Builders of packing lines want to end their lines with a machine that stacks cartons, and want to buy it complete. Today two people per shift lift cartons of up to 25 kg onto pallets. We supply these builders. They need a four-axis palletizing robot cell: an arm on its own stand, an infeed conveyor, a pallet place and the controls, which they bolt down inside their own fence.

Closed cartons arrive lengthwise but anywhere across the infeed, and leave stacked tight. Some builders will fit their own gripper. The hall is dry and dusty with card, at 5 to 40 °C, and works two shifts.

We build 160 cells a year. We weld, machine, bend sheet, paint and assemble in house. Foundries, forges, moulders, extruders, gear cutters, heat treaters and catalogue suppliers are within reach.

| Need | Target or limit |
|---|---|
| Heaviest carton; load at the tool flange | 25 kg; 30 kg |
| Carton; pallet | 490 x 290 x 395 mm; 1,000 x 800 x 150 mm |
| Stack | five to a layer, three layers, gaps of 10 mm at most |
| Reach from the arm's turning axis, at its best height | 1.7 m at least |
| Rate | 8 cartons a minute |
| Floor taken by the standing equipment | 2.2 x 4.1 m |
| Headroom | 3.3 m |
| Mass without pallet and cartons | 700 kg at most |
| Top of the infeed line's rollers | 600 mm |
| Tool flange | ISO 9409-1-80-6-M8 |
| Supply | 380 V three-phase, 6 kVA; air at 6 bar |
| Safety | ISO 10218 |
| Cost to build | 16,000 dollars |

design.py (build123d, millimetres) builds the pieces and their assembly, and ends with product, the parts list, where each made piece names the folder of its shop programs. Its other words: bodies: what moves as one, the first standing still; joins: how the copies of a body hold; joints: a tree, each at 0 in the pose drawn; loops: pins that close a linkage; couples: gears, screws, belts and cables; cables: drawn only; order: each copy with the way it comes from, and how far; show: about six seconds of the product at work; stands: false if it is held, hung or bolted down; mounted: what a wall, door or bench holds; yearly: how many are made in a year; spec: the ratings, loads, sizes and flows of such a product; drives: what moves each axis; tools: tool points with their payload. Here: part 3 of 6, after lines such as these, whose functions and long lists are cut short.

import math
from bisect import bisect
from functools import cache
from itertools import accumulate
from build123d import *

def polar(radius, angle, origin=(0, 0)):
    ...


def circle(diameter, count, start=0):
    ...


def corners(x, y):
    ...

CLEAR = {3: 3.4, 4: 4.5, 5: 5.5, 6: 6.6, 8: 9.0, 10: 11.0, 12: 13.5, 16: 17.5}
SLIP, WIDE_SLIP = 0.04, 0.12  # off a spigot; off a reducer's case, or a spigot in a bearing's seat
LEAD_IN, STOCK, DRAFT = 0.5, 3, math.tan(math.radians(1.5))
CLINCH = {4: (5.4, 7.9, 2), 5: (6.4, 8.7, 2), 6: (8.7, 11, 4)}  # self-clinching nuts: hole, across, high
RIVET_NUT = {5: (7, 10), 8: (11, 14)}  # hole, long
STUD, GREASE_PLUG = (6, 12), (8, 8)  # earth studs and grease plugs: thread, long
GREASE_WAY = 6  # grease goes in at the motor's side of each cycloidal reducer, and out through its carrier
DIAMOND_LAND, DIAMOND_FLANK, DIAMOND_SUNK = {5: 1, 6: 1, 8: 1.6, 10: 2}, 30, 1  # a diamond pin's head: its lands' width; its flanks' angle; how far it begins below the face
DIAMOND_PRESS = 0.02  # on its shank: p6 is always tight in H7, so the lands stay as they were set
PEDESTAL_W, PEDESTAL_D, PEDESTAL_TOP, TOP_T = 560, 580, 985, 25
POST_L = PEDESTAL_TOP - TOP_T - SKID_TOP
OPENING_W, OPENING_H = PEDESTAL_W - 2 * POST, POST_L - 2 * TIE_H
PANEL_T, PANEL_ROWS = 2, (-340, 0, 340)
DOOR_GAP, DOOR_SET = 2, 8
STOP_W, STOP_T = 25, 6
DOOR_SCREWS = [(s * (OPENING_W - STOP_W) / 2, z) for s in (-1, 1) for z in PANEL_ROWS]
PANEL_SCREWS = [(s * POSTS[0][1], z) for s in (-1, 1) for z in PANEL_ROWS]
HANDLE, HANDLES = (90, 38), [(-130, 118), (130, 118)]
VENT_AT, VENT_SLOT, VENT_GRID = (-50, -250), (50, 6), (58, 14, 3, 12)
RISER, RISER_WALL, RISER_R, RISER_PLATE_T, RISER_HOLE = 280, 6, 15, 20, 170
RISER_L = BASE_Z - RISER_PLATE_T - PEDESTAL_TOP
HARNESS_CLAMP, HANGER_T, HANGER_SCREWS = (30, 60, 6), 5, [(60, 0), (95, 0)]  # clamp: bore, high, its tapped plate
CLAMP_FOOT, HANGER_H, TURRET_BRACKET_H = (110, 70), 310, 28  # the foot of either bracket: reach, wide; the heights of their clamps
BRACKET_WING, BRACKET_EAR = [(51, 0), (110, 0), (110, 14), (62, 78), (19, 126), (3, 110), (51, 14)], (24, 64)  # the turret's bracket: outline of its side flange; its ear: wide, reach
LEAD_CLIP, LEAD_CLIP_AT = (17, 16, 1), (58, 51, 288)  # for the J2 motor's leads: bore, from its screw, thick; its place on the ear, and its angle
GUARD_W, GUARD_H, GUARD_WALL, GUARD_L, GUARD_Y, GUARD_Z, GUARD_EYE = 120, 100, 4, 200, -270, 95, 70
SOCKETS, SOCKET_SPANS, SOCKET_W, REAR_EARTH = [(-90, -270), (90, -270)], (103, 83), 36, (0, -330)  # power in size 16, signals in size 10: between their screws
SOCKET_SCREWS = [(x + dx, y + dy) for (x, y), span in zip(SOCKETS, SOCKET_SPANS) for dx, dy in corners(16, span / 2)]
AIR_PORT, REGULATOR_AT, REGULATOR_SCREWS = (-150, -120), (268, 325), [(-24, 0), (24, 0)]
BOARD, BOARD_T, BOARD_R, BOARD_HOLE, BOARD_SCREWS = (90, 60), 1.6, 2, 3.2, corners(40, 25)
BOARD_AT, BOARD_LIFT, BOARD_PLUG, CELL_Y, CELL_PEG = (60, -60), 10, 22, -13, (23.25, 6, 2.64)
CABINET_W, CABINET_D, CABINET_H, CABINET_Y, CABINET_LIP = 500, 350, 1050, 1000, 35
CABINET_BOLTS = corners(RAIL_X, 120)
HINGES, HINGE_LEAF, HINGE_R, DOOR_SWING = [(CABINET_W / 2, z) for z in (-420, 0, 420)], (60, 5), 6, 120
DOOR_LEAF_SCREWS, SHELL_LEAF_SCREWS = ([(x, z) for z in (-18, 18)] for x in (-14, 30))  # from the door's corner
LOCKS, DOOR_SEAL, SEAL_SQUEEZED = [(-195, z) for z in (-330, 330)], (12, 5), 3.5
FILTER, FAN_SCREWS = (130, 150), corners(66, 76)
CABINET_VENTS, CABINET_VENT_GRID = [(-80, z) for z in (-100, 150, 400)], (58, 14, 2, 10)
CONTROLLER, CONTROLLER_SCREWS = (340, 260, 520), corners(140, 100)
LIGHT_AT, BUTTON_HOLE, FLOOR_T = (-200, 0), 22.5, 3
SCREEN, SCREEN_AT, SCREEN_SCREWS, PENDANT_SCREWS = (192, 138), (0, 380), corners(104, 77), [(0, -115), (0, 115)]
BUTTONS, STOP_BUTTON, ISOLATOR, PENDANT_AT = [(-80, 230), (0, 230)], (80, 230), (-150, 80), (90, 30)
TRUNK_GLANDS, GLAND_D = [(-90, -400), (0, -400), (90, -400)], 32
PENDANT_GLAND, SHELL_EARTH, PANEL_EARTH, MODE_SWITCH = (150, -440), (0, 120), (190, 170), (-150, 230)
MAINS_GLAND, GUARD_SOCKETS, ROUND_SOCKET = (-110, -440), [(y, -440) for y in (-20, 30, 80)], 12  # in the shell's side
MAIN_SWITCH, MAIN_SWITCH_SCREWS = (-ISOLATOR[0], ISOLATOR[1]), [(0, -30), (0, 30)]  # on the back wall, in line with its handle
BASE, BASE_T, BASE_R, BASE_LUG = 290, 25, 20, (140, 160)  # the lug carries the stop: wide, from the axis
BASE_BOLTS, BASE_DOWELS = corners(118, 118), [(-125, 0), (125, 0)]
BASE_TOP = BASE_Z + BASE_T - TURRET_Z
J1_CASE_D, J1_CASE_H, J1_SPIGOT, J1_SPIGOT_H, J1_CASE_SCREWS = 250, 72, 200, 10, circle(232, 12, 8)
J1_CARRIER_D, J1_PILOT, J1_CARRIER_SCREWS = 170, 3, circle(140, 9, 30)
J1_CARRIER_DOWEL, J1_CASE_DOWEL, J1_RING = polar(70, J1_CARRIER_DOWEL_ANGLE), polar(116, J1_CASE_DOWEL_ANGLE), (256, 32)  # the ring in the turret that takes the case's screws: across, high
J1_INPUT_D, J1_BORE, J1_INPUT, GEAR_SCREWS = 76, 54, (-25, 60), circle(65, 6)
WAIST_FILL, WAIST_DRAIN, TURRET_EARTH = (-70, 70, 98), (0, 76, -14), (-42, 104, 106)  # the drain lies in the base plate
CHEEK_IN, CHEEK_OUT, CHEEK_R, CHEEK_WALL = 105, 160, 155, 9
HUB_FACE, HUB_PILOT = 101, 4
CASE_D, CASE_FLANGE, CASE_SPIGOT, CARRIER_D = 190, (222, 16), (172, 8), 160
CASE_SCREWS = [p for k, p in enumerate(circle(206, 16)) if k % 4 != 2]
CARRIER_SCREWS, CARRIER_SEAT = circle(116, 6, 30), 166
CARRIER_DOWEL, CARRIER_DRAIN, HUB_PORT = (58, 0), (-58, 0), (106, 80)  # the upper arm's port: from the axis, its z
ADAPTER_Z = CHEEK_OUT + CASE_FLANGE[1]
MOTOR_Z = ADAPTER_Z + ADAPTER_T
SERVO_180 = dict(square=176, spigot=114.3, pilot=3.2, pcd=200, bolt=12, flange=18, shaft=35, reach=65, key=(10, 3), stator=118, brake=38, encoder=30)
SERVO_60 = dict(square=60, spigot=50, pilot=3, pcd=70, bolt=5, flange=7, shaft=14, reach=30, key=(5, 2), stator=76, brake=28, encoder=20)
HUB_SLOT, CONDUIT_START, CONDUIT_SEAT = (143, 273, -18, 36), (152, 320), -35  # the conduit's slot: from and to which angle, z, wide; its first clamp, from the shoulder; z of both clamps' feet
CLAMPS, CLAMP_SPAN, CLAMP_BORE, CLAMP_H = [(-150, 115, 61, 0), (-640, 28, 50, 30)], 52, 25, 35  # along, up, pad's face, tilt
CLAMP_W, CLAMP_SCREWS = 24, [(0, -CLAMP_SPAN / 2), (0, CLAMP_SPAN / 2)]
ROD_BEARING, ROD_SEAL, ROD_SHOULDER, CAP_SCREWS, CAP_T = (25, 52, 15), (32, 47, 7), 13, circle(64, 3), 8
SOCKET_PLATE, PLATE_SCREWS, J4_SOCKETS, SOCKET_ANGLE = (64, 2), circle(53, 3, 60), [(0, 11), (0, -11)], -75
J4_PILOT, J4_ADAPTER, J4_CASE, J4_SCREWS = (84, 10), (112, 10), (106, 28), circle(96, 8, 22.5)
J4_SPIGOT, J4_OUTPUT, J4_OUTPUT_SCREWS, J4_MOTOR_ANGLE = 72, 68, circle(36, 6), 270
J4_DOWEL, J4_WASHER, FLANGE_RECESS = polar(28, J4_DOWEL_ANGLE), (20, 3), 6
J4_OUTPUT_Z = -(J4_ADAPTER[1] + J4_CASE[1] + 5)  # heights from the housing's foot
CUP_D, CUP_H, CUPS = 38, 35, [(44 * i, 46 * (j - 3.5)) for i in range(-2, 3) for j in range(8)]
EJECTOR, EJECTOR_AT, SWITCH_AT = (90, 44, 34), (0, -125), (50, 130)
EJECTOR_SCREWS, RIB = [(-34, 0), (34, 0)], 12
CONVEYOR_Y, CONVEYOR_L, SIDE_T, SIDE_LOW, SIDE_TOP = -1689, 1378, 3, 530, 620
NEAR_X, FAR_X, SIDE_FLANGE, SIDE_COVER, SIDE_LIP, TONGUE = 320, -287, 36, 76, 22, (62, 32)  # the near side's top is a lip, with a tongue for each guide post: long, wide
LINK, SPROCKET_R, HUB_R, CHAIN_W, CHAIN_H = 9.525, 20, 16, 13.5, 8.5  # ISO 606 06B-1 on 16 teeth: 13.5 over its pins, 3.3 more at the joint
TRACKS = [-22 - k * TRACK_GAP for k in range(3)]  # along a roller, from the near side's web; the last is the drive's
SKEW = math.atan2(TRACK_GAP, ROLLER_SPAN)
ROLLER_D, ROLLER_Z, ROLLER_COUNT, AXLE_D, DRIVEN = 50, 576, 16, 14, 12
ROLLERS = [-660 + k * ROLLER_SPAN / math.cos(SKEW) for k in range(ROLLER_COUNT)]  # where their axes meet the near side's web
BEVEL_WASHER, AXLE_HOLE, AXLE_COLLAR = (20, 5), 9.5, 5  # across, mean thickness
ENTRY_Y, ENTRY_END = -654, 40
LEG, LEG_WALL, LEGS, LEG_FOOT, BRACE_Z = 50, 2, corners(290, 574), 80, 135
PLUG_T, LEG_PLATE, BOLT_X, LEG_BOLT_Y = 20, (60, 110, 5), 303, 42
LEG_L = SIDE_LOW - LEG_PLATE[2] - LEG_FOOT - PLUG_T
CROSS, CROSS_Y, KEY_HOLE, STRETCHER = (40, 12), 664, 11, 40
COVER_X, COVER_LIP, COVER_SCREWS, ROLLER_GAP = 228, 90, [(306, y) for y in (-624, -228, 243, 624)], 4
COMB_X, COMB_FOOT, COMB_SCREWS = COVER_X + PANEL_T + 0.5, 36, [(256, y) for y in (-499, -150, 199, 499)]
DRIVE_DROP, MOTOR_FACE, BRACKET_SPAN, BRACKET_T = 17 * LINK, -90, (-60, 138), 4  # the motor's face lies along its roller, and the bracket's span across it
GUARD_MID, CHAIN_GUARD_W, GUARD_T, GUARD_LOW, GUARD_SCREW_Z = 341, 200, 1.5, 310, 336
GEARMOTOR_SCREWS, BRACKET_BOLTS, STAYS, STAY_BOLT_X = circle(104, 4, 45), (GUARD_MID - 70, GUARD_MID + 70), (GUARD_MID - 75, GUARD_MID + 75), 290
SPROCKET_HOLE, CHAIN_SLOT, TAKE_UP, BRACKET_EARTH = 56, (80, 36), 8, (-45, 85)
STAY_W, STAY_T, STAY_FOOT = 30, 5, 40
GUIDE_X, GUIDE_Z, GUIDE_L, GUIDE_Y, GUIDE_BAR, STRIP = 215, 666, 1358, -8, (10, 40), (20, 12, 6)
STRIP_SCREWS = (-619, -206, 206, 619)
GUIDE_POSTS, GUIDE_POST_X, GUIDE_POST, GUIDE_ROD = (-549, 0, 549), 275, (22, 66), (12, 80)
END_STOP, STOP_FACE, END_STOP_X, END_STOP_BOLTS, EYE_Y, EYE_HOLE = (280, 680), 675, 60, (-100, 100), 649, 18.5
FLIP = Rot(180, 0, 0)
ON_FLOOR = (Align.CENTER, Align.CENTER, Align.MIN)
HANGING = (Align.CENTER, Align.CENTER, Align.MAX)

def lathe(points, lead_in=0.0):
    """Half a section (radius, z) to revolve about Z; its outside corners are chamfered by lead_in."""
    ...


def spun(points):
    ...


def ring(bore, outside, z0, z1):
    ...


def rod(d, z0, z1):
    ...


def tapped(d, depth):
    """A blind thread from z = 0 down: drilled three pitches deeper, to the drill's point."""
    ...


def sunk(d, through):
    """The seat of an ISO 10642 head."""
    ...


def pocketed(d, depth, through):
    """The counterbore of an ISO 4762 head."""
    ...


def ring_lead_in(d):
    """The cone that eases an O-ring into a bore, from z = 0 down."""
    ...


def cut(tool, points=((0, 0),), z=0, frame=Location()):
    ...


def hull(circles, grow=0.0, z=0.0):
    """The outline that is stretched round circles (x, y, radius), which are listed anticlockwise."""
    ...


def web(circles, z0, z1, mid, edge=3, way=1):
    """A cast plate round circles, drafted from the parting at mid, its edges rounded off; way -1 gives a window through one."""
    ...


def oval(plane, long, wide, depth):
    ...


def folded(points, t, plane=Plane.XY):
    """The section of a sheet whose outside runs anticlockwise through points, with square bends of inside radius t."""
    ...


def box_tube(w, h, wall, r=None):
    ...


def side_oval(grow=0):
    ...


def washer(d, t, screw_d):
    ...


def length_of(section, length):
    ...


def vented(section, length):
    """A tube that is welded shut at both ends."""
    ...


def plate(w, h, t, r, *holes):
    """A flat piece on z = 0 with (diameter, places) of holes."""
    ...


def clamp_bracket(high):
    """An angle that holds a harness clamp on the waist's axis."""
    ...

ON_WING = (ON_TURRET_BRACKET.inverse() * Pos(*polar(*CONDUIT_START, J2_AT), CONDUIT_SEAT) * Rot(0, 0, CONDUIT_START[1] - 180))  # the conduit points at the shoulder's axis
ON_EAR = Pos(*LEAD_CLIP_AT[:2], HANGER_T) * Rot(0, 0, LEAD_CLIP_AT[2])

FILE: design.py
def make_turret_bracket():  # the twist ends here; the upper arm's conduit begins on its wing, and a clip on its ear holds the J2 motor's leads under the heel's way
    t, (start, _), (reach, wide), outer = HANGER_T, BRACKET_WING[0], CLAMP_FOOT, CONDUIT_SEAT - HANGER_T
    with BuildPart() as wing:
        extrude(Plane.YZ.offset(-reach) * folded([(outer, 2 * reach), (outer, 0), (0, 0)], t), 2 * reach, dir=(1, 0, 0))
        with BuildSketch(Plane.XZ):
            Polygon(*BRACKET_WING, align=None)
        extrude(amount=wide, mode=Mode.INTERSECT)
    with BuildPart() as part:
        add(clamp_bracket(TURRET_BRACKET_H))
        with Locations((start - t, outer + 2 * t, 0)):
            Box(reach, wide, t, align=(Align.MIN, Align.MAX, Align.MIN), mode=Mode.SUBTRACT)
        add(wing.part)
        with BuildSketch():
            with Locations((LEAD_CLIP_AT[0], wide / 4)):
                RectangleRounded(BRACKET_EAR[0], BRACKET_EAR[1] - wide / 4, 6, align=(Align.CENTER, Align.MIN))
        extrude(amount=t)
        cut(rod(CLEAR[6], 0, t), HANGER_SCREWS)
        cut(rod(5, -t, 0), CLAMP_SCREWS, frame=ON_WING)
        cut(rod(5, -t, 0), frame=ON_EAR)
    return part.part


def make_riser():
    return length_of(box_tube(RISER, RISER, RISER_WALL, RISER_R), RISER_L)


def make_riser_plate():
    return plate(BASE, BASE, RISER_PLATE_T, BASE_R, (RISER_HOLE, [(0, 0)]), (16, BASE_BOLTS), (12, BASE_DOWELS))


def make_door_stop():
    with BuildPart() as part:
        Box(STOP_W, OPENING_H - 4, STOP_T, align=HANGING)
        cut(rod(5, -STOP_T, 0), [(0, z) for z in PANEL_ROWS])
    return part.part


def make_side_panel():
    with BuildPart() as part:
        add(plate(PEDESTAL_D - 12, POST_L - 4, PANEL_T, 3, (CLEAR[5], PANEL_SCREWS)))
        with BuildSketch() as vents:
            with Locations(VENT_AT), GridLocations(*VENT_GRID):
                SlotOverall(*VENT_SLOT)
        extrude(vents.sketch, PANEL_T, mode=Mode.SUBTRACT)
    return part.part


def door_blank(*holes):
    return plate(OPENING_W - 2 * DOOR_GAP, OPENING_H - 2 * DOOR_GAP, PANEL_T, 3, (CLEAR[5], DOOR_SCREWS), *holes)


def shifted(points, *origins):
    return [(x + dx, y + dy) for dx, dy in origins for x, y in points]


def make_door():
    with BuildPart() as part:
        add(door_blank())
        with BuildSketch():
            with Locations(*HANDLES):
                RectangleRounded(HANDLE[0] - 8, HANDLE[1] - 8, 2)
        extrude(amount=PANEL_T, mode=Mode.SUBTRACT)
    return part.part


def make_rear_panel():
    with BuildPart() as part:
        add(door_blank((CLINCH[4][0], SOCKET_SCREWS), (14.5, [AIR_PORT]), (4.2, shifted(BOARD_SCREWS, BOARD_AT)), (STUD[0], [REAR_EARTH])))
        with BuildSketch():
            for place, span in zip(SOCKETS, SOCKET_SPANS):
                with Locations(place):
                    RectangleRounded(SOCKET_W, span - 20, 2)
        extrude(amount=PANEL_T, mode=Mode.SUBTRACT)
    return part.part


def make_sensor_guard():  # Z along it
    with BuildPart() as part:
        extrude(box_tube(GUARD_W, GUARD_H, GUARD_WALL), GUARD_L / 2, both=True)
        cut(rod(EYE_HOLE, 0, GUARD_W), frame=Pos(0, 0, -GUARD_EYE) * Rot(0, 90, 0))
    return part.part


def make_cabinet_shell():
    x, y, lip = CABINET_W / 2, CABINET_D / 2, CABINET_W / 2 - CABINET_LIP
    with BuildPart() as part:
        extrude(folded([(-lip, y), (-x, y), (-x, -y), (x, -y), (x, y), (lip, y)], PANEL_T), CABINET_H / 2, both=True)
        cut(rod(CLINCH[5][0], -x, PANEL_T - x), [(y + SEAL_SQUEEZED + PANEL_T - back, z + dz) for _, z in HINGES for back, dz in SHELL_LEAF_SCREWS], frame=ACROSS)
        for d, points in ((GLAND_D + 0.5, [MAINS_GLAND]), (ROUND_SOCKET + 0.3, GUARD_SOCKETS), (CLEAR[5], shifted(FAN_SCREWS, CABINET_VENTS[0]))):
            cut(rod(d, x - PANEL_T, x), points, frame=ACROSS)
        cut(rod(CLEAR[5], y - PANEL_T, y), shifted(MAIN_SWITCH_SCREWS, MAIN_SWITCH), frame=Rot(90, 0, 0))
        cut(rod(GLAND_D + 0.5, y - PANEL_T, y), TRUNK_GLANDS, frame=Rot(90, 0, 0))
        cut(rod(STUD[0], y - PANEL_T, y), [SHELL_EARTH], frame=Rot(90, 0, 0))
        with BuildSketch(Plane.YZ) as vents:
            with Locations(*CABINET_VENTS), GridLocations(*CABINET_VENT_GRID):
                SlotOverall(*VENT_SLOT)
        extrude(vents.sketch, x, both=True, mode=Mode.SUBTRACT)
    return part.part


def make_cabinet_sill():  # joins the shell's lips above and below, so that the door seals all round
    with BuildPart() as part:
        Box(CABINET_W - 2 * CABINET_LIP, CABINET_LIP, PANEL_T, align=ON_FLOOR)
    return part.part


def make_cabinet_roof():
    return plate(CABINET_W, CABINET_D, PANEL_T, 4, (BUTTON_HOLE, [LIGHT_AT]))


def make_cabinet_floor():
    return plate(CABINET_W, CABINET_D, FLOOR_T, 4, (CLEAR[8], CABINET_BOLTS), (CLINCH[6][0], CONTROLLER_SCREWS))


def make_cabinet_panel():  # the cabinet's door
    with BuildPart() as part:
        add(plate(CABINET_W - 8, CABINET_H - 4, PANEL_T, 3, (BUTTON_HOLE, [*BUTTONS, STOP_BUTTON, MODE_SWITCH, ISOLATOR, *LOCKS]), (GLAND_D + 0.5, [PENDANT_GLAND]),
                  (CLINCH[5][0], shifted(PENDANT_SCREWS, PENDANT_AT) + shifted(DOOR_LEAF_SCREWS, *HINGES)), (CLINCH[4][0], shifted(SCREEN_SCREWS, SCREEN_AT)), (STUD[0], [PANEL_EARTH])))
        with BuildSketch():
            with Locations(SCREEN_AT):
                RectangleRounded(*SCREEN, 2)
        extrude(amount=PANEL_T, mode=Mode.SUBTRACT)
    return part.part


def make_socket_plate():  # closes the wrist's window, and holds the sockets of the J4 motor's leads
    with BuildPart() as part:
        with BuildSketch():
            Circle(SOCKET_PLATE[0] / 2)
            for d, points in ((ROUND_SOCKET + 0.3, J4_SOCKETS), (CLEAR[4], PLATE_SCREWS)):
                with Locations(*points):
                    Circle(d / 2, mode=Mode.SUBTRACT)
        extrude(amount=SOCKET_PLATE[1])
    return part.part


def make_battery_board():  # keeps the encoders' turn counts
    x, y, d = CELL_PEG
    return plate(*BOARD, BOARD_T, BOARD_R, (BOARD_HOLE, BOARD_SCREWS), (d, [(-x, CELL_Y + y), (x, CELL_Y - y)]))


# ---- Conveyor, in the cell's directions ----

FRAME_BOLTS = [y + s * LEG_BOLT_Y for _, y in LEGS[1:3] for s in (-1, 1)] + [-CROSS_Y, CROSS_Y]
NEAR_BOLTS, FAR_BOLTS = [(BOLT_X, y) for y in (*FRAME_BOLTS, *BRACKET_BOLTS)], [(-BOLT_X, y) for y in (*FRAME_BOLTS, *STAYS)]
POST_HOLES, STAY_BOLTS = [(GUIDE_POST_X, y) for y in GUIDE_POSTS], [(STAY_BOLT_X, y) for y in STAYS]
ACROSS = Plane.YZ.location  # X along the conveyor, Y up, Z to the right
WEB_FACE, BRACKET_LOW = NEAR_X - SIDE_T, GUARD_LOW + STAY_T

ON_ROLLERS = [Pos(WEB_FACE, y, ROLLER_Z) * Rot(0, 0, -math.degrees(SKEW)) * ACROSS for y in ROLLERS]  # Z along the roller, from the near side's web
ON_DRIVE = ON_ROLLERS[DRIVEN] * Pos(0, -DRIVE_DROP)
BED_SPAN, WEB_RUN = (WEB_FACE - FAR_X) / math.cos(SKEW), SIDE_T / math.cos(SKEW)  # along a roller: from web to web, and through one
AXLE_ENDS = (BEVEL_WASHER[1] - BED_SPAN, -BEVEL_WASHER[1])


def rollers_at(x):
    """Where the rollers' axes pass through x, as (y, z)."""
    return [(y + (WEB_FACE - x) * math.tan(SKEW), ROLLER_Z) for y in ROLLERS]


def by_drive(across, along):
    """A place beside the motor's axis, as (x, y)."""
    return tuple((ON_DRIVE * Pos(across, 0, along)).position)[:2]


def make_near_side():  # the chains run inside it; it is open above them, so that they are joined and changed from there once the cover is off
    with BuildPart() as part:
        extrude(folded([(NEAR_X - SIDE_COVER, SIDE_LOW), (NEAR_X, SIDE_LOW), (NEAR_X, SIDE_TOP), (NEAR_X - SIDE_LIP, SIDE_TOP)], SIDE_T).rotate(Axis.X, 90), CONVEYOR_L / 2, both=True)
        with BuildSketch(Plane.XY.offset(SIDE_TOP)):
            with Locations(*[(NEAR_X - TONGUE[0], y) for y in GUIDE_POSTS]):
                RectangleRounded(TONGUE[0] - 2 * SIDE_T - 4, TONGUE[1], 5, align=(Align.MIN, Align.CENTER))
        extrude(amount=-SIDE_T)
        cut(rod(AXLE_HOLE, WEB_FACE, NEAR_X), rollers_at(NEAR_X - SIDE_T / 2), frame=ACROSS)
        for d, points in ((CLINCH[6][0], NEAR_BOLTS), (KEY_HOLE, POST_HOLES), (CLEAR[5], COMB_SCREWS)):
            cut(rod(d, SIDE_LOW, SIDE_LOW + SIDE_T), points)
        for d, points in ((CLINCH[5][0], COVER_SCREWS), (CLEAR[8], POST_HOLES)):
            cut(rod(d, SIDE_TOP - SIDE_T, SIDE_TOP), points)
        with Locations((*by_drive(0, TRACKS[2]), SIDE_LOW)):
            Box(*CHAIN_SLOT[::-1], SIDE_T, align=ON_FLOOR, mode=Mode.SUBTRACT)
    return part.part


def make_chain_cover():  # drops over the rollers, and closes the near side above and between them, and at its ends
    t, y, low, top, notch = PANEL_T, CONVEYOR_L / 2 + PANEL_T + 1, SIDE_LOW + 1, SIDE_TOP + PANEL_T, ROLLER_D + 2 * ROLLER_GAP
    with BuildPart() as part:
        with BuildSketch(Plane.XY.offset(low)):
            add(folded([(NEAR_X, y), (COVER_X, y), (COVER_X, -y), (NEAR_X, -y)], t))
        extrude(amount=top - low - 7)
        extrude(folded([(COVER_X + COVER_LIP, top), (COVER_X, top), (COVER_X, top - 20)], t).rotate(Axis.X, 90), y - 7, both=True)
        with Locations((COVER_X + 7, 0, top)):  # beyond the bends' relief, the top reaches out over the ends
            Box(COVER_LIP - 7, 2 * y, t, align=(Align.MIN, Align.CENTER, Align.MAX))
        with BuildSketch(Plane.YZ.offset(COVER_X)):
            with Locations(*shifted(rollers_at(COMB_X), (0, -notch / 2))):
                SlotCenterToCenter(notch, notch, rotation=90)
        extrude(amount=t, mode=Mode.SUBTRACT)
        for d, points in ((CLEAR[5], COVER_SCREWS), (GUIDE_POST[0] + 2, POST_HOLES)):
            cut(rod(d, SIDE_TOP, top), points)
    return part.part


def make_chain_comb():  # closes the cover's notches under the rollers, to a gap of 4 at most
    t, low, notch, notches = PANEL_T, SIDE_LOW + SIDE_T, ROLLER_D + 2 * ROLLER_GAP, rollers_at(COMB_X)
    first, last = notches[0][0] - notch / 2 - 8, notches[-1][0] + notch / 2 + 8
    with BuildPart() as part:
        extrude(Plane.XZ.offset(-first) * folded([(COMB_X, ROLLER_Z), (COMB_X, low), (COMB_X + COMB_FOOT, low)], t), last - first, dir=(0, 1, 0))
        cut(rod(notch, COMB_X, COMB_X + t), notches, frame=ACROSS)
        cut(rod(CLINCH[5][0], low, low + t), COMB_SCREWS)
        with Locations((*by_drive(0, TRACKS[2]), low)):
            Box(*CHAIN_SLOT[::-1], t, align=ON_FLOOR, mode=Mode.SUBTRACT)
    return part.part


def make_far_side():
    web_x, edge = FAR_X - SIDE_T, FAR_X - SIDE_FLANGE
    with BuildPart() as part:
        extrude(folded([(edge, SIDE_LOW), (FAR_X, SIDE_LOW), (FAR_X, SIDE_TOP), (edge, SIDE_TOP)], SIDE_T).rotate(Axis.X, 90), CONVEYOR_L / 2, both=True)
        cut(rod(AXLE_HOLE, web_x, FAR_X), [(ENTRY_Y, ROLLER_Z), *rollers_at(FAR_X - SIDE_T / 2)], frame=ACROSS)
        cut(rod(CLINCH[6][0], SIDE_LOW, SIDE_LOW + SIDE_T), FAR_BOLTS)
    return part.part


def make_bevel_washer():  # one on each face of a web gives the axle and its screw a square seat
    d, t = BEVEL_WASHER
    with BuildPart() as part:
        add(washer(d, 2 * t, 8))
        split(bisect_by=Plane((0, 0, t), z_dir=(math.sin(SKEW), 0, math.cos(SKEW))), keep=Keep.BOTTOM)
    return part.part


def make_leg():
    return vented(box_tube(LEG, LEG, LEG_WALL), LEG_L)


def make_leg_plug():
    return plate(LEG, LEG, PLUG_T, 4, (16, [(0, 0)]))


def make_leg_plate():
    return plate(*LEG_PLATE, 4, (CLEAR[6], [(BOLT_X - LEGS[0][0], y) for y in (-LEG_BOLT_Y, LEG_BOLT_Y)]))


def make_brace():
    return vented(box_tube(LEG, LEG, LEG_WALL), 2 * LEGS[0][0] - LEG)


def make_stretcher():
    return vented(box_tube(STRETCHER, STRETCHER, LEG_WALL), 2 * LEGS[0][1] - LEG)


ENTRY_BOLTS, STOP_BOLTS = [(ENTRY_END + x, 0) for x in (20, 40)], [(END_STOP_X + x, 0) for x in END_STOP_BOLTS]


def make_cross_tie():  # one pattern serves the entry bracket and the end stop
    with BuildPart() as part:
        Box(2 * NEAR_X, *CROSS, align=HANGING)
        cut(rod(CLEAR[6], -CROSS[1], 0), [(-BOLT_X, 0), (BOLT_X, 0)])
        cut(rod(6, -CROSS[1], 0), ENTRY_BOLTS + STOP_BOLTS)
    return part.part


def make_entry_bracket():
    with BuildPart() as part:
        extrude(folded([(ENTRY_END, ROLLER_Z + 20), (ENTRY_END, SIDE_LOW), (ENTRY_END + 52, SIDE_LOW)], SIDE_T).rotate(Axis.X, 90), 24, both=True)
        cut(rod(CLEAR[8], ENTRY_END, ENTRY_END + SIDE_T), [(ENTRY_Y + CROSS_Y, ROLLER_Z)], frame=ACROSS)
        cut(rod(CLEAR[6], SIDE_LOW, SIDE_LOW + SIDE_T), ENTRY_BOLTS)
    return part.part


def make_end_stop():
    with BuildPart() as part:
        extrude(ACROSS * folded([(CROSS_Y - 14, SIDE_LOW), (STOP_FACE + BRACKET_T, SIDE_LOW), (STOP_FACE + BRACKET_T, END_STOP[1])], BRACKET_T), END_STOP[0] / 2, both=True)
        cut(rod(CLEAR[6], SIDE_LOW, SIDE_LOW + BRACKET_T), [(x, CROSS_Y) for x in END_STOP_BOLTS])
    return part.part


def make_motor_bracket():  # its web stands square to the rollers; the motor slides in its slots to tighten the chain
    t, (first, last), level = BRACKET_T, BRACKET_SPAN, ROLLER_Z - DRIVE_DROP
    root = [by_drive(across, MOTOR_FACE + 3 * t) for across in BRACKET_SPAN]
    channel = [(MOTOR_FACE + 3 * t, SIDE_LOW - level), (MOTOR_FACE, SIDE_LOW - level), (MOTOR_FACE, BRACKET_LOW - level), (MOTOR_FACE + 3 * t, BRACKET_LOW - level)]
    with BuildPart() as part:
        extrude(ON_DRIVE * Pos((first + last) / 2, 0) * Rot(0, -90, 0) * folded(channel, t), (last - first) / 2, both=True)
        for z, edge in ((SIDE_LOW - t, NEAR_X - 2), (BRACKET_LOW, NEAR_X - GUARD_T - 2 * STAY_T - 1)):
            with BuildSketch(Plane.XY.offset(z)):
                Polygon(root[0], (edge, root[0][1]), (edge, root[1][1]), root[1], align=None)
            extrude(amount=t)
        with BuildSketch(Plane(ON_DRIVE).offset(MOTOR_FACE)):
            for d, points in ((SPROCKET_HOLE, [(0, 0)]), (CLEAR[8], GEARMOTOR_SCREWS)):
                with Locations(*points):
                    SlotCenterToCenter(TAKE_UP, d, rotation=90)
        extrude(amount=t, mode=Mode.SUBTRACT)
        cut(rod(STUD[0], 0, t), [BRACKET_EARTH], MOTOR_FACE, ON_DRIVE)
        cut(rod(CLEAR[6], SIDE_LOW - t, SIDE_LOW), NEAR_BOLTS[-2:])
        cut(rod(CLINCH[6][0], BRACKET_LOW, BRACKET_LOW + t), STAY_BOLTS)
        cut(oval(Plane(Pos(0, SIDE_LOW - level, TRACKS[2]) * Rot(90, 0, 0)), CHAIN_SLOT[0], CHAIN_W + 10, t), frame=ON_DRIVE)
    return part.part


def make_motor_stay():  # ties the foot of the motor's bracket to the far side, and carries the guard
    far, near = -BOLT_X - 25, NEAR_X - GUARD_T
    with BuildPart() as part:
        extrude(Plane.XZ * folded([(far + STAY_FOOT, SIDE_LOW), (far, SIDE_LOW), (far, GUARD_LOW), (near, GUARD_LOW), (near, GUARD_LOW + STAY_FOOT)], STAY_T), STAY_W / 2, both=True)
        cut(rod(CLEAR[6], SIDE_LOW - STAY_T, SIDE_LOW), [(-BOLT_X, 0)])
        for d, x in ((KEY_HOLE, -BOLT_X), (CLEAR[6], STAY_BOLT_X)):
            cut(rod(d, GUARD_LOW, BRACKET_LOW), [(x, 0)])
        cut(rod(6, near - STAY_T, near), [(0, GUARD_SCREW_Z)], frame=ACROSS)
    return part.part


GUARD_SCREWS = [(y, GUARD_SCREW_Z) for y in STAYS]


def make_chain_guard():  # each side reaches back to the bracket's web
    (left, right), half = (by_drive(across, MOTOR_FACE)[0] for across in BRACKET_SPAN), CHAIN_GUARD_W / 2
    with BuildPart() as part:
        with BuildSketch(Plane.XY.offset(GUARD_LOW)):
            add(folded([(left, GUARD_MID - half), (NEAR_X, GUARD_MID - half), (NEAR_X, GUARD_MID + half), (right, GUARD_MID + half)], GUARD_T))
        extrude(amount=SIDE_LOW - GUARD_LOW - 1)
        cut(rod(CLEAR[6], NEAR_X - GUARD_T, NEAR_X), GUARD_SCREWS, frame=ACROSS)
    return part.part


def make_guide_bar():  # X along it
    with BuildPart() as part:
        Box(GUIDE_L, GUIDE_BAR[1], GUIDE_BAR[0], align=HANGING)
        cut(sunk(6, GUIDE_BAR[0]), [(GUIDE_Y - y, 0) for y in GUIDE_POSTS])
        cut(rod(EYE_HOLE, -GUIDE_BAR[0], 0), [(GUIDE_Y - EYE_Y, 0)])
        for way in (90, -90):
            cut(tapped(4, 12), [(x, 0) for x in STRIP_SCREWS], GUIDE_BAR[1] / 2, Pos(0, 0, -GUIDE_BAR[0] / 2) * Rot(way, 0, 0))
    return part.part


def strip_section():
    wide, high, groove = STRIP
    half = [(GUIDE_BAR[0] / 2 + 0.2, 0), (GUIDE_BAR[0] / 2 + 0.2, -groove), (wide / 2, -groove), (wide / 2, high - groove - 3), (wide / 2 - 3, high - groove)]
    return half + [(-x, y) for x, y in half[::-1]]


def make_guide_strip():  # straddles the bar's edge
    with BuildPart() as part:
        with BuildSketch():
            Polygon(*strip_section(), align=None)
        extrude(amount=GUIDE_L / 2, both=True)
        cut(sunk(4, STRIP[1]), [(0, z) for z in STRIP_SCREWS], STRIP[1] - STRIP[2], Rot(-90, 0, 0))
    return part.part


def make_guide_post():
    d, high = GUIDE_POST
    with BuildPart() as part:
        revolve(lathe([(0, 0), (d / 2, 0), (d / 2, high), (0, high)], LEAD_IN), Axis.Z)
        cut(tapped(8, 15), frame=FLIP)
        cut(rod(8, GUIDE_Z - SIDE_TOP, high))
        cut(rod(GUIDE_ROD[0] + 0.2, -d, d), [(0, GUIDE_Z - SIDE_TOP)], frame=ACROSS)
    return part.part


def make_guide_rod():
    with BuildPart() as part:
        revolve(lathe([(0, -GUIDE_ROD[1]), (GUIDE_ROD[0] / 2, -GUIDE_ROD[1]), (GUIDE_ROD[0] / 2, 0), (0, 0)], LEAD_IN), Axis.Z)
        cut(tapped(6, 13))
    return part.part


# ---- Bought parts, to their catalogue sizes ----

def revolved(points, lead_in=0.0):
    with BuildPart() as part:
        revolve(lathe(points, lead_in), Axis.Z)
    return part.part


def screw(d, length, head, key, deep):
    tip = min(0.6, 0.12 * d)
    with BuildPart() as part:
        revolve(lathe([(0, -length), (d / 2 - tip, -length), (d / 2, tip - length), *head, (0, head[-1][1])]), Axis.Z)
        with BuildSketch(Plane.XY.offset(head[-1][1])):
            RegularPolygon(key / 2, 6, major_radius=False)
        extrude(amount=-deep, mode=Mode.SUBTRACT)
    return part.part


@cache
def cap_screw(d, length):  # ISO 4762
    head, key = {3: (5.5, 2.5), 4: (7, 3), 5: (8.5, 4), 6: (10, 5), 8: (13, 6), 10: (16, 8), 12: (18, 10), 16: (24, 14)}[d]
    return screw(d, length, [(d / 2, 0), (head / 2, 0), (head / 2, 0.9 * d), (head / 2 - 0.09 * d, d)], key, 0.55 * d)


@cache
def button_screw(d, length):  # ISO 7380
    head, key = {5: (9.5, 3), 6: (10.5, 4), 8: (14, 5)}[d]
    return screw(d, length, [(d / 2, 0), (head / 2, 0), (head / 2, 0.08 * d), (0.45 * head, 0.22 * d), (0.62 * key, 0.55 * d)], key, 0.33 * d)


@cache
def sunk_screw(d, length):  # ISO 10642
    return screw(d, length, [(d / 2, -0.62 * d), (1.12 * d, 0)], {4: 2.5, 5: 3, 6: 4}[d], 0.4 * d)


def grease_plug():  # ISO 4026
    return screw(*GREASE_PLUG, [(GREASE_PLUG[0] / 2, 0)], 4, 3)


def hexagon(flats, z0, z1):
    with BuildPart() as part:
        with BuildSketch(Plane.XY.offset(z0)):
            RegularPolygon(flats / 2, 6, major_radius=False)
        extrude(amount=z1 - z0)
    return part.part


def fused(*solids, less=()):
    with BuildPart() as part:
        add(list(solids))
        for tool in less:
            add(tool, mode=Mode.SUBTRACT)
    return part.part


def block(w, h, z0, z1, r=2, x=0, y=0):
    return Solid.extrude(Face(hull([(x + a, y + b, r) for a, b in corners(w / 2 - r, h / 2 - r)], z=z0)), (0, 0, z1 - z0))


@cache
def hex_bolt(d, length):  # ISO 4017
    return fused(hexagon(1.5 * d, 0, 10), spun([(0, -length), (d / 2 - 0.6, -length), (d / 2, 0.6 - length), (d / 2, 1), (0, 1)]))


@cache
def dowel(d, length):  # ISO 2338
    return revolved([(0, 0), (d / 2, 0), (d / 2, length), (0, length)], 0.1 * d)


@cache
def diamond_pin(d, length, proud):
    """Its p6 shank is pressed into the face z = 0 until it stands so far proud, with its two lands square to the radius, which is X: they clock a reducer, and leave the centring to its pilot."""
    shank, head, land, root = (d + DIAMOND_PRESS) / 2, (d - SLIP) / 2, DIAMOND_LAND[d] / 2, -DIAMOND_SUNK
    tip = land + math.sqrt(head ** 2 - land ** 2) * math.tan(math.radians(DIAMOND_FLANK))
    with BuildPart() as part:
        revolve(lathe([(0, proud - length), (shank, proud - length), (shank, root), (head, root), (head, proud), (0, proud)], 0.1 * d), Axis.Z)
        with BuildSketch(Plane.XY.offset(root)):
            Circle(d)
            Polygon(*(polar(r, 90 * k) for k, r in enumerate(2 * [tip, tip / math.tan(math.radians(DIAMOND_FLANK))])), align=None, mode=Mode.SUBTRACT)
        extrude(amount=proud - root, mode=Mode.SUBTRACT)
    return part.part


@cache
def lock_nut(size):  # KMK: an insert locks it on its thread
    d, outside, t = size
    return fused(spun(ring(d, outside, 0, t)), less=[Rot(0, 0, a) * block(6, 5, -1, t + 1, 0.5, outside / 2 + 1) for a in range(0, 360, 90)])


@cache
def taper_cone(size):  # the inner ring with its rollers; its thick end is at z = 0
    bore, outside, width = size[:3]
    return revolved([(bore / 2, -width), (0.42 * outside, -width), (0.42 * outside + 0.5, 2 - width), (0.46 * outside, -2), (0.46 * outside - 4, -1), (0.46 * outside - 4, 0), (bore / 2, 0)], LEAD_IN)


@cache
def taper_cup(size):
    _, outside, width, cup = size[:4]
    small, large = 0.42 * outside + 0.53, 0.46 * outside + 0.03
    mouth = small + (large - small) * (cup - 2) / (width - 4)
    return revolved([(small - 0.5, -width), (outside / 2, -width), (outside / 2, cup - width), (mouth, cup - width), (small, 2 - width)], LEAD_IN)


def ball_bearing():
    bore, outside, width = ROD_BEARING
    return revolved(ring(bore, 33.6, 0, width), LEAD_IN), revolved(ring(33.7, outside, 0, width), 0.3)


def roller_bearing():
    """The inner ring, whose two ribs locate the rollers, and the outer ring with its rollers."""
    bore, outside, width = ROD_BEARING
    track = lambda gap: [(17.4 + gap, 0), (17.4 + gap, 3 + gap), (15.8 + gap, 3 + gap), (15.8 + gap, width - 3 - gap), (17.4 + gap, width - 3 - gap), (17.4 + gap, width)]
    return revolved([(bore / 2, 0), *track(0), (bore / 2, width)], 0.3), fused(revolved(ring(40, outside, 0, width), 0.3), spun([*track(0.04), (21, width), (21, 0)]))


@cache
def lip_seal(size):  # DIN 3760
    bore, outside, width = size
    return revolved([(bore / 2, 0.2 * width), (bore / 2 + 1.5, 0), (bore / 2 + 2, width - 2), (outside / 2 - 1.5, width - 2), (outside / 2 - 1.5, 0), (outside / 2, 0), (outside / 2, width), (bore / 2 + 0.8, width)], 0.3)


@cache
def o_ring(bore, cord):
    with BuildPart() as part:
        Torus((bore + cord) / 2, cord / 2)
    return part.part


def plug_sizes(square):
    """Diameter and length of a motor's plugs."""
    return (30, 44) if square > 100 else (12, 8)


def servo_plugs(square, stator, brake, encoder, **_):
    """Where the power and the encoder leads end, on the motor's -Y side; the small motor's own flying leads leave its cap there."""
    d, long = plug_sizes(square)
    if square > 100:
        return [(0, -0.46 * square - long, stator - d), (0, -0.33 * square - long, stator + brake + encoder / 2)]
    return [(x, -0.33 * square - long, stator + brake + encoder / 2) for x in (-6.5, 6.5)]


def servo(square, spigot, pilot, pcd, bolt, flange, shaft, reach, key, stator, brake, encoder):
    """Housing with its stator, rotor with its shaft, brake and encoder. The flange's face is z = 0, the shaft points to -Z."""
    d, long = plug_sizes(square)
    waist, rotor_d, collar, tail, end = 0.92 * square, 0.5 * square, shaft + 6, 0.7 * shaft, stator + brake + encoder
    corner = pcd / 2 - 0.95 * bolt
    power, signal = servo_plugs(square, stator, brake, encoder)
    with BuildPart() as housing:
        with BuildSketch():
            Rectangle(waist, waist)
            Rectangle(2 * corner, 2 * corner, rotation=45, mode=Mode.INTERSECT)
        extrude(amount=stator)
        with BuildSketch():
            Rectangle(square, square)
            Circle(0.65 * square, mode=Mode.INTERSECT)
        extrude(amount=flange)
        add(rod(spigot - SLIP, -pilot, 1))
        if square > 100:
            add(Solid.make_cylinder(d / 2, long + 2, Plane(power, z_dir=(0, 1, 0))))
        cut(rod(CLEAR[bolt], 0, flange), circle(pcd, 4, 45))
        cut(spun([(0, -pilot), (collar / 2 + 0.03, -pilot), (collar / 2 + 0.03, flange + 4), (rotor_d / 2 + 0.5, flange + 4), (rotor_d / 2 + 0.5, stator), (0, stator)]))
    shoulder = -pilot - 1
    with BuildPart() as rotor:
        revolve(lathe([(0, -reach), (shaft / 2, -reach), (shaft / 2, shoulder), (collar / 2, shoulder), (collar / 2, flange + 4.2), (rotor_d / 2, flange + 4.2), (rotor_d / 2, stator - 0.2),
                       (tail / 2, stator - 0.2), (tail / 2, end - encoder / 2), (0, end - encoder / 2)]), Axis.Z)
        with Locations((0, 0, 2 - reach)):
            Box(shaft / 2 + key[1], key[0], min(shoulder + reach - 3, 0.6 * reach), align=(Align.MIN, Align.CENTER, Align.MIN))
        cut(tapped(8, 19) if square > 100 else tapped(5, 14), z=reach, frame=FLIP)
    brake_part = fused(block(0.84 * square, 0.84 * square, stator, stator + brake, 0.3 * square), less=[rod(tail + 0.06, stator, end)])
    plugs = [Solid.make_cylinder(0.4 * d, long + 6, Plane(p, z_dir=(0, 1, 0))) for p in ([signal] if square > 100 else [power, signal])]
    r = 0.34 * square
    cap = spun([(0, stator + brake), (r, stator + brake), (r, end - 0.06 * square), (r - 0.06 * square, end), (0, end)])
    return housing.part, rotor.part, brake_part, fused(cap, *plugs, less=[rod(tail + 1, stator, end - encoder / 2 + 1)])


def keyed(shaft, key, z0, z1, play=0.02):
    return [rod(shaft + play, z0, z1), Solid.make_box(shaft / 2 + key[1] + 0.3, key[0] + 0.02, z1 - z0, Plane((0, -key[0] / 2 - 0.01, z0)))]


O_CORD, O_GROOVE = 3, (2.5, 4)  # deep, wide


def grooved(d, z):
    return spun(ring(d - 2 * O_GROOVE[0], d + 2, z - O_GROOVE[1] / 2, z + O_GROOVE[1] / 2))


CARRIER_FACE, SHAFT_TIP = HUB_FACE - HUB_PILOT, MOTOR_Z - SERVO_180["reach"]
J4_WASHER_Z = J4_PILOT[1] - SERVO_60["reach"] - 0.5


def shoulder_reducer():
    """Case, output carrier and input gear of the two-stage cycloidal unit."""
    inner, body_r, flange_r, spigot_r, back = CARRIER_D / 2 + 0.03, (CASE_D - WIDE_SLIP) / 2, CASE_FLANGE[0] / 2, (CASE_SPIGOT[0] - SLIP) / 2, ADAPTER_Z + CASE_SPIGOT[1]
    with BuildPart() as case:
        revolve(lathe([(inner, CHEEK_IN + 3), (body_r, CHEEK_IN + 3), (body_r, CHEEK_OUT), (flange_r, CHEEK_OUT), (flange_r, ADAPTER_Z), (spigot_r, ADAPTER_Z), (spigot_r, back), (inner, back),
                       (inner, 150), (inner + 4, 150), (inner + 4, 130), (inner, 130)], 0.5), Axis.Z)
        cut(grooved(CASE_SPIGOT[0], ADAPTER_Z + 4.5))
        cut(rod(CLEAR[8], CHEEK_OUT, ADAPTER_Z), CASE_SCREWS)
    r = (CARRIER_D - SLIP) / 2
    with BuildPart() as carrier:
        revolve(lathe([(0, CARRIER_FACE), (r, CARRIER_FACE), (r, 130.05), (r + 4, 130.05), (r + 4, 149.95), (r, 149.95), (r, back - 2), (24.1, back - 2), (24.1, 103), (0, 103)], 0.5), Axis.Z)
        cut(pocketed(12, back - 2 - CARRIER_SEAT, back - CARRIER_FACE), CARRIER_SCREWS, back - 2)
        cut(rod(10, CARRIER_FACE, CARRIER_FACE + 14), [CARRIER_DOWEL])
        cut(rod(GREASE_WAY, CARRIER_FACE, back), [CARRIER_DRAIN])
    with BuildPart() as gear:
        revolve(lathe([(CLEAR[8] / 2, SHAFT_TIP - 16), (15, SHAFT_TIP - 16), (15, SHAFT_TIP - 4), (24, SHAFT_TIP - 4), (24, MOTOR_Z - 8), (CLEAR[8] / 2, MOTOR_Z - 8)]), Axis.Z)
        add(keyed(SERVO_180["shaft"], SERVO_180["key"], SHAFT_TIP, MOTOR_Z), mode=Mode.SUBTRACT)
    return case.part, carrier.part, gear.part


def waist_reducer():
    """Ribbed case, fixed carrier and hollow input of the waist's cycloidal unit."""
    r, foot, sleeve = (J1_CARRIER_D - SLIP) / 2, BASE_TOP - J1_PILOT, J1_INPUT_D / 2
    inner, spigot = r + 0.05, (J1_SPIGOT - WIDE_SLIP) / 2
    with BuildPart() as case:
        revolve(lathe([(inner, BASE_TOP + 6), (spigot, BASE_TOP + 6), (spigot, -J1_CASE_H), (J1_CASE_D / 2, -J1_CASE_H), (J1_CASE_D / 2, 0), (spigot, 0), (spigot, J1_SPIGOT_H), (inner, J1_SPIGOT_H),
                       (inner, -20), (inner + 6, -20), (inner + 6, -55), (inner, -55)], 0.5), Axis.Z)
        cut(grooved(J1_SPIGOT, 5))
        cut(rod(CLEAR[10], -J1_CASE_H, 0), J1_CASE_SCREWS)
        cut(rod(30, -J1_CASE_H, -8), circle(J1_CASE_D + 8, 12, 23))
        cut(rod(6, -9, 0), [J1_CASE_DOWEL])
    with BuildPart() as carrier:
        revolve(lathe([(J1_BORE / 2, foot), (r, foot), (r, -54.95), (r + 6, -54.95), (r + 6, -20.05), (r, -20.05), (r, 8), (sleeve + 0.03, 8), (sleeve + 0.03, J1_INPUT[0] + 10.05), (sleeve + 4, J1_INPUT[0] + 10.05),
                       (sleeve + 4, J1_INPUT[0] - 0.05), (J1_BORE / 2, J1_INPUT[0] - 0.05)], 0.5), Axis.Z)
        cut(tapped(12, 22), [(x, -y) for x, y in J1_CARRIER_SCREWS], -foot, FLIP)
        cut(ring_lead_in(J1_BORE), z=-foot, frame=FLIP)
        cut(rod(8, foot, foot + 12), [J1_CARRIER_DOWEL])
        cut(rod(GREASE_WAY, foot, 8), [WAIST_DRAIN[:2]])
    with BuildPart() as sun:
        revolve(lathe([(J1_BORE / 2, J1_INPUT[0]), (sleeve + 3.9, J1_INPUT[0]), (sleeve + 3.9, J1_INPUT[0] + 10), (sleeve, J1_INPUT[0] + 10), (sleeve, J1_INPUT[1]), (J1_BORE / 2, J1_INPUT[1])], 0.5), Axis.Z)
        cut(tapped(5, 13), GEAR_SCREWS, J1_INPUT[1])
    return case.part, carrier.part, sun.part


def wrist_reducer():
    """Case, output and wave generator of the strain-wave unit."""
    top, r = -J4_ADAPTER[1], (J4_OUTPUT - SLIP) / 2
    low, spigot, inner = top - J4_CASE[1], (J4_SPIGOT - SLIP) / 2, r + 0.05
    with BuildPart() as case:
        revolve(lathe([(inner, low), (J4_CASE[0] / 2, low), (J4_CASE[0] / 2, top), (spigot, top), (spigot, top + 3), (inner, top + 3), (inner, low + 14), (inner + 3, low + 14), (inner + 3, low + 5), (inner, low + 5)], 0.5), Axis.Z)
        cut(pocketed(5, 6, J4_CASE[1]), J4_SCREWS, -low, FLIP)
    with BuildPart() as output:
        revolve(lathe([(0, J4_OUTPUT_Z), (r, J4_OUTPUT_Z), (r, low + 5.05), (r + 3, low + 5.05), (r + 3, low + 13.95), (r, low + 13.95), (r, top), (r - 2, top), (r - 2, low + 12), (8, low + 12), (8, low + 7), (0, low + 7)], 0.5), Axis.Z)
        cut(tapped(6, 12), J4_OUTPUT_SCREWS, -J4_OUTPUT_Z, FLIP)
        cut(rod(5, J4_OUTPUT_Z, J4_OUTPUT_Z + 8), [J4_DOWEL])
    shoulder, floor, room = J4_PILOT[1] - SERVO_60["pilot"] - 1, J4_WASHER_Z, J4_WASHER[0] / 2 + 1
    wave = fused(spun([(0, floor), (room, floor), (room, top - 13), (r - 2.1, top - 13), (r - 2.1, top - 1), (13, top - 1), (13, shoulder), (0, shoulder)]), less=keyed(SERVO_60["shaft"], SERVO_60["key"], floor, shoulder))
    return case.part, output.part, wave


def panel_part(thread, back, front, bore=0):
    """A unit whose threaded neck passes a panel's hole; the panel's face is z = 0. front: its outline there."""
    return revolved([(bore / 2, -back), (thread / 2, -back), (thread / 2, 0), *front, (bore / 2, front[-1][1])])


@cache
def panel_nut(thread):
    return fused(hexagon(thread + 6, -5, 0), less=[rod(thread, -6, 1)])


def base_connector(span):
    """A heavy-duty socket with its hood plugged on."""
    return fused(block(43, span + 12, 0, 5, 4), block(SOCKET_W - 2, span - 22, -22, 1), block(42, span - 12, 4, 66, 6), rod(30, 60, 86), less=[Pos(p) * rod(CLEAR[4], -1, 6) for p in corners(16, span / 2)])


ROUND_BACK, ROUND_NECK, ROUND_PLUG = 14, 17, (9, 24, 32)  # the plug: its mouth, its arm's height and reach


def round_socket():  # IEC 61076-2 M12; it goes in from behind the panel, whose back is z = 0
    r = ROUND_SOCKET / 2
    return revolved([(0, -ROUND_BACK), (r, -ROUND_BACK), (r, -3), (r + 2, -3), (r + 2, 0), (r, 0), (r, ROUND_NECK), (0, ROUND_NECK)], LEAD_IN)


def angled_plug():
    mouth, high, reach = ROUND_PLUG
    return fused(rod(16, mouth, high + 8), Solid.make_cylinder(6.5, reach, Plane((0, 0, high), z_dir=(1, 0, 0))), less=[rod(ROUND_SOCKET, 0, ROUND_NECK)])


ON_SHELL_LEAF, HINGE_AXIS = Rot(0, 90, 0), Pos(HINGE_R, 0, HINGE_R) * Rot(-90, 0, 0)


def door_hinge():
    """The leaf on the shell's side, with its pin and the two lugs that stop the door, and the leaf on the door's face, z = 0."""
    (long, t), r, half = HINGE_LEAF, HINGE_R, HINGE_LEAF[0] / 4
    stops = [HINGE_AXIS * Rot(0, 0, DOOR_SWING) * Solid.make_box(4 * r, t, t, Plane((-4 * r - 1, r - t, s * (long + r) / 2 - t / 2))) for s in (-1, 1)]
    leaf = fused(ON_SHELL_LEAF * block(48, long, 0, t, 1, 18), HINGE_AXIS * rod(2 * r, -long / 2 - r, long / 2 + r), *stops,
                 less=[HINGE_AXIS * spun(ring(r, 2 * r + 0.6, -half, half)), *(ON_SHELL_LEAF * Pos(p) * rod(CLEAR[5], -1, t + 1) for p in SHELL_LEAF_SCREWS)])
    flap = fused(block(30, long, 0, t, 1, -9), HINGE_AXIS * rod(2 * r, -half, half),
                 less=[HINGE_AXIS * rod(r + 0.1, -long, long), *(HINGE_AXIS * rod(2 * r + 0.6, s * (half - 0.1), s * long) for s in (-1, 1)),
                       *(block(2 * r, 2 * half, -1, t + 1, 0.1, r - 0.3, s * (2 * half - 0.1)) for s in (-1, 1)), *(Pos(p) * rod(CLEAR[5], -1, t + 1) for p in DOOR_LEAF_SCREWS)])
    return leaf, flap


def cam_lock():
    """Barrel and spindle; the cranked cam's ramps draw the door in, and it bears behind the shell's lip."""
    lip = -2 * PANEL_T - SEAL_SQUEEZED
    flank = [(12, -18), (12, lip - 3), (3, lip)]
    nose = Solid.extrude(Face(Wire.make_polygon([(-35, y, z) for y, z in flank + [(-y, z) for y, z in flank[::-1]]])), (13, 0, 0))
    return panel_part(22, 16, [(14, 0), (14, 3), (12, 4)], 12), fused(rod(11.9, -17, 5), rod(16, 4.05, 6), block(8, 8, 5, 12, 1), block(46, 18, -19, -16.05, 4, -13), nose)


COUPLING = 30  # the isolator's handle reaches so far behind the door's face


def main_switch():
    """The isolator's switch, on z = 0, with the shaft that its handle takes hold of as the door shuts."""
    return fused(block(70, 80, 0, 70, 4), block(6, 6, 69, CABINET_D + SEAL_SQUEEZED - COUPLING + 8, 0.5), less=[Pos(p) * rod(5, 0, 10) for p in MAIN_SWITCH_SCREWS])


def isolator_handle():
    return fused(panel_part(22, COUPLING, [(32, 0), (32, 8), (22, 10), (22, 18)]), block(12, 52, 17, 34, 4), less=[block(30, 6.4, -COUPLING, 10 - COUPLING, 0.5)])


def door_seal():
    wide, t = DOOR_SEAL
    w, h = (size - 2 * CABINET_LIP + 2 for size in (CABINET_W, CABINET_H))
    return fused(block(w + 2 * wide, h + 2 * wide, -t, 0), less=[block(w, h, -t, 0)])


def filter_fan():
    w, h = FILTER
    return fused(block(w + 20, h + 20, 0, 12, 4), block(120, 120, 11, 45, 6), less=[spun(ring(50, 114, 20, 46)), *(Pos(p) * rod(5, 0, 10) for p in FAN_SCREWS)])


def p_clip(bore, reach, t):  # DIN 3016
    eye = Pos(-reach, 0, bore / 2 + t) * Rot(90, 0, 0)
    return fused(block(reach + 8, 12, 0, t, 1, 2 - reach / 2), eye * rod(bore + 1.6 * t, -6, 6), less=[eye * rod(bore, -7, 7), rod(CLEAR[5], -1, t + 1)])


def suction_cup():
    r = CUP_D / 2
    return revolved([(1.5, 6), (1.5, -12), (r - 7, -16), (r - 2, -19), (r - 8, -23), (r - 2, -27), (r - 8, -30), (r - 1.5, -CUP_H), (r, -CUP_H), (r - 5, -30), (r, -27), (r - 5, -23), (r, -19), (r - 6, -13), (7, -9), (7, 0), (3, 0), (3, 6)])


def ejector():
    w, d, h = EJECTOR
    return fused(block(w, d, 0, h, 4), Solid.make_cylinder(12, 26, Plane((-w / 2 + 2, 0, h / 2), z_dir=(-1, 0, 0))), Pos(14, 0) * rod(16, h - 1, h + 12), Pos(-12, 0) * rod(12, h - 1, h + 10),
                 less=[rod(10, -1, h - 8), *(Pos(x, y) * rod(CLEAR[5], -1, h + 1) for x, y in EJECTOR_SCREWS)])


@cache
def clinch_nut(d):
    hole, across, high = CLINCH[d]
    return revolved([(d / 2, -0.9), (hole / 2, -0.9), (hole / 2, 0), (across / 2, 0), (across / 2, high), (d / 2, high)])


def rivet_nut(d):  # flush in its wall; the bulge that setting raises behind the wall is left off, and the thread runs through it
    hole, long = RIVET_NUT[d]
    return revolved(ring(d, hole, -long, 0))


def cable_bush(bore, outside, long):
    return revolved([(bore / 2, -long), (outside / 2, -long), (outside / 2, 0), (outside / 2 + 4, 0), (outside / 2 + 4, 2.5), (bore / 2, 2.5)], 1)


def window_grommet():
    return fused(Solid.extrude(Face(hull(side_oval(), z=-10)), (0, 0, 11)), web(side_oval(4), 0, 3, 1.5, edge=1))

def conduit_clamp(bore, high, nut=0):
    """Two shells that the screws draw shut, drawn as one; nut: a tapped plate on top."""
    holes = [Pos(p) * rod(d, 0, top) for p in CLAMP_SCREWS for d, top in ((CLEAR[5], high - nut), (5, high))]
    return fused(block(CLAMP_W, CLAMP_SPAN + 14, 0, high, 4), less=[Solid.make_cylinder(bore / 2, 40, Plane((-20, 0, high / 2), z_dir=(1, 0, 0))), *holes])


def roller(start, end, tracks=()):
    """Axle, from start to end, and tube with its bearings and sprockets."""
    first, last, r, bore, half = start + AXLE_COLLAR, end - AXLE_COLLAR, ROLLER_D / 2, AXLE_D / 2 + 0.03, CHAIN_W / 2 + 1
    tube_end = TRACKS[2] - 15 if tracks else last
    sprockets = [p for x in sorted(tracks) for p in ((HUB_R, x - half), (SPROCKET_R, x - half), (SPROCKET_R, x + half), (HUB_R, x + half))]
    with BuildPart() as tube:
        revolve(lathe([(bore, first), (r, first), (r, tube_end), *([(HUB_R, tube_end), *sprockets, (HUB_R, last)] if tracks else []), (bore, last)]), Axis.Z)
        cut(spun(ring(AXLE_D, ROLLER_D - 3, first + 20, tube_end - 20)))
    with BuildPart() as axle:
        revolve(lathe([(0, start), (bore + 3, start), (bore + 3, first - 0.1), (AXLE_D / 2, first - 0.1), (AXLE_D / 2, last + 0.1), (bore + 3, last + 0.1), (bore + 3, end), (0, end)]), Axis.Z)
        cut(tapped(8, 16), z=end)
        cut(tapped(8, 16), z=-start, frame=FLIP)
    return axle.part, tube.part


def chain(span):
    r = SPROCKET_R
    with BuildPart() as part:
        extrude(Face(hull([(0, 0, r + CHAIN_H), (span, 0, r + CHAIN_H)]), [hull([(0, 0, r), (span, 0, r)])]), CHAIN_W / 2, both=True)
    return part.part


def gearmotor():
    """Case and output with its sprocket; the flange's face is z = 0."""
    track = TRACKS[2] - MOTOR_FACE
    with BuildPart() as case:
        add([block(92, 92, -70, 0, 6), spun([(0, -225), (40, -225), (47, -215), (47, -69), (0, -69)]), block(56, 36, -160, -90, 4, 0, 58)])
        with PolarLocations(48, 16, 11.25), Locations((0, 0, -140)):
            Box(8, 3, 120)
        cut(spun([(0, 0), (7.55, 0), (7.55, -20), (12, -20), (12, -30), (0, -30)]))
        cut(tapped(8, 16), GEARMOTOR_SCREWS)
    r, w = SPROCKET_R, CHAIN_W / 2 + 1
    return case.part, revolved([(0, -29.9), (11.9, -29.9), (11.9, -20.1), (7.5, -20.1), (7.5, track - w), (r, track - w), (r, track + w), (HUB_R, track + w), (HUB_R, track + w + 12), (0, track + w + 12)])


KNOB_STUD = 16


def star_knob():
    stud = KNOB_STUD
    return fused(spun([(0, -stud), (4, -stud), (4, 0), (9, 0), (10, 14), (21, 24), (21, 33), (0, 35)]), less=[Pos(x, y) * rod(14, 15, 40) for x, y in circle(48, 6)])


def controller():
    w, d, h = CONTROLLER
    return fused(block(w, d, 0, 3, 4), block(w - 90, d, 2, h, 4), less=[Pos(x, y) * rod(CLEAR[6], -1, 4) for x, y in CONTROLLER_SCREWS])


LAMP_Z, LAMP_H = 160, 42


def screen():
    w, h = SCREEN
    return fused(block(w + 28, h + 28, 0, 6, 5), block(w - 2, h - 2, -36, 1), less=[block(w - 30, h - 44, 5, 7), *(Pos(x, y) * rod(CLEAR[4], -1, 7) for x, y in SCREEN_SCREWS)])


def pendant():
    """The teach pendant in its holder."""
    return fused(block(60, 250, 0, 3, 6), block(190, 200, 2, 52, 30), Pos(60, 72) * rod(30, 50, 72), less=[block(130, 110, 50, 53, 3, -8, -18), *(Pos(x, y) * rod(CLEAR[5], -1, 4) for x, y in PENDANT_SCREWS)])
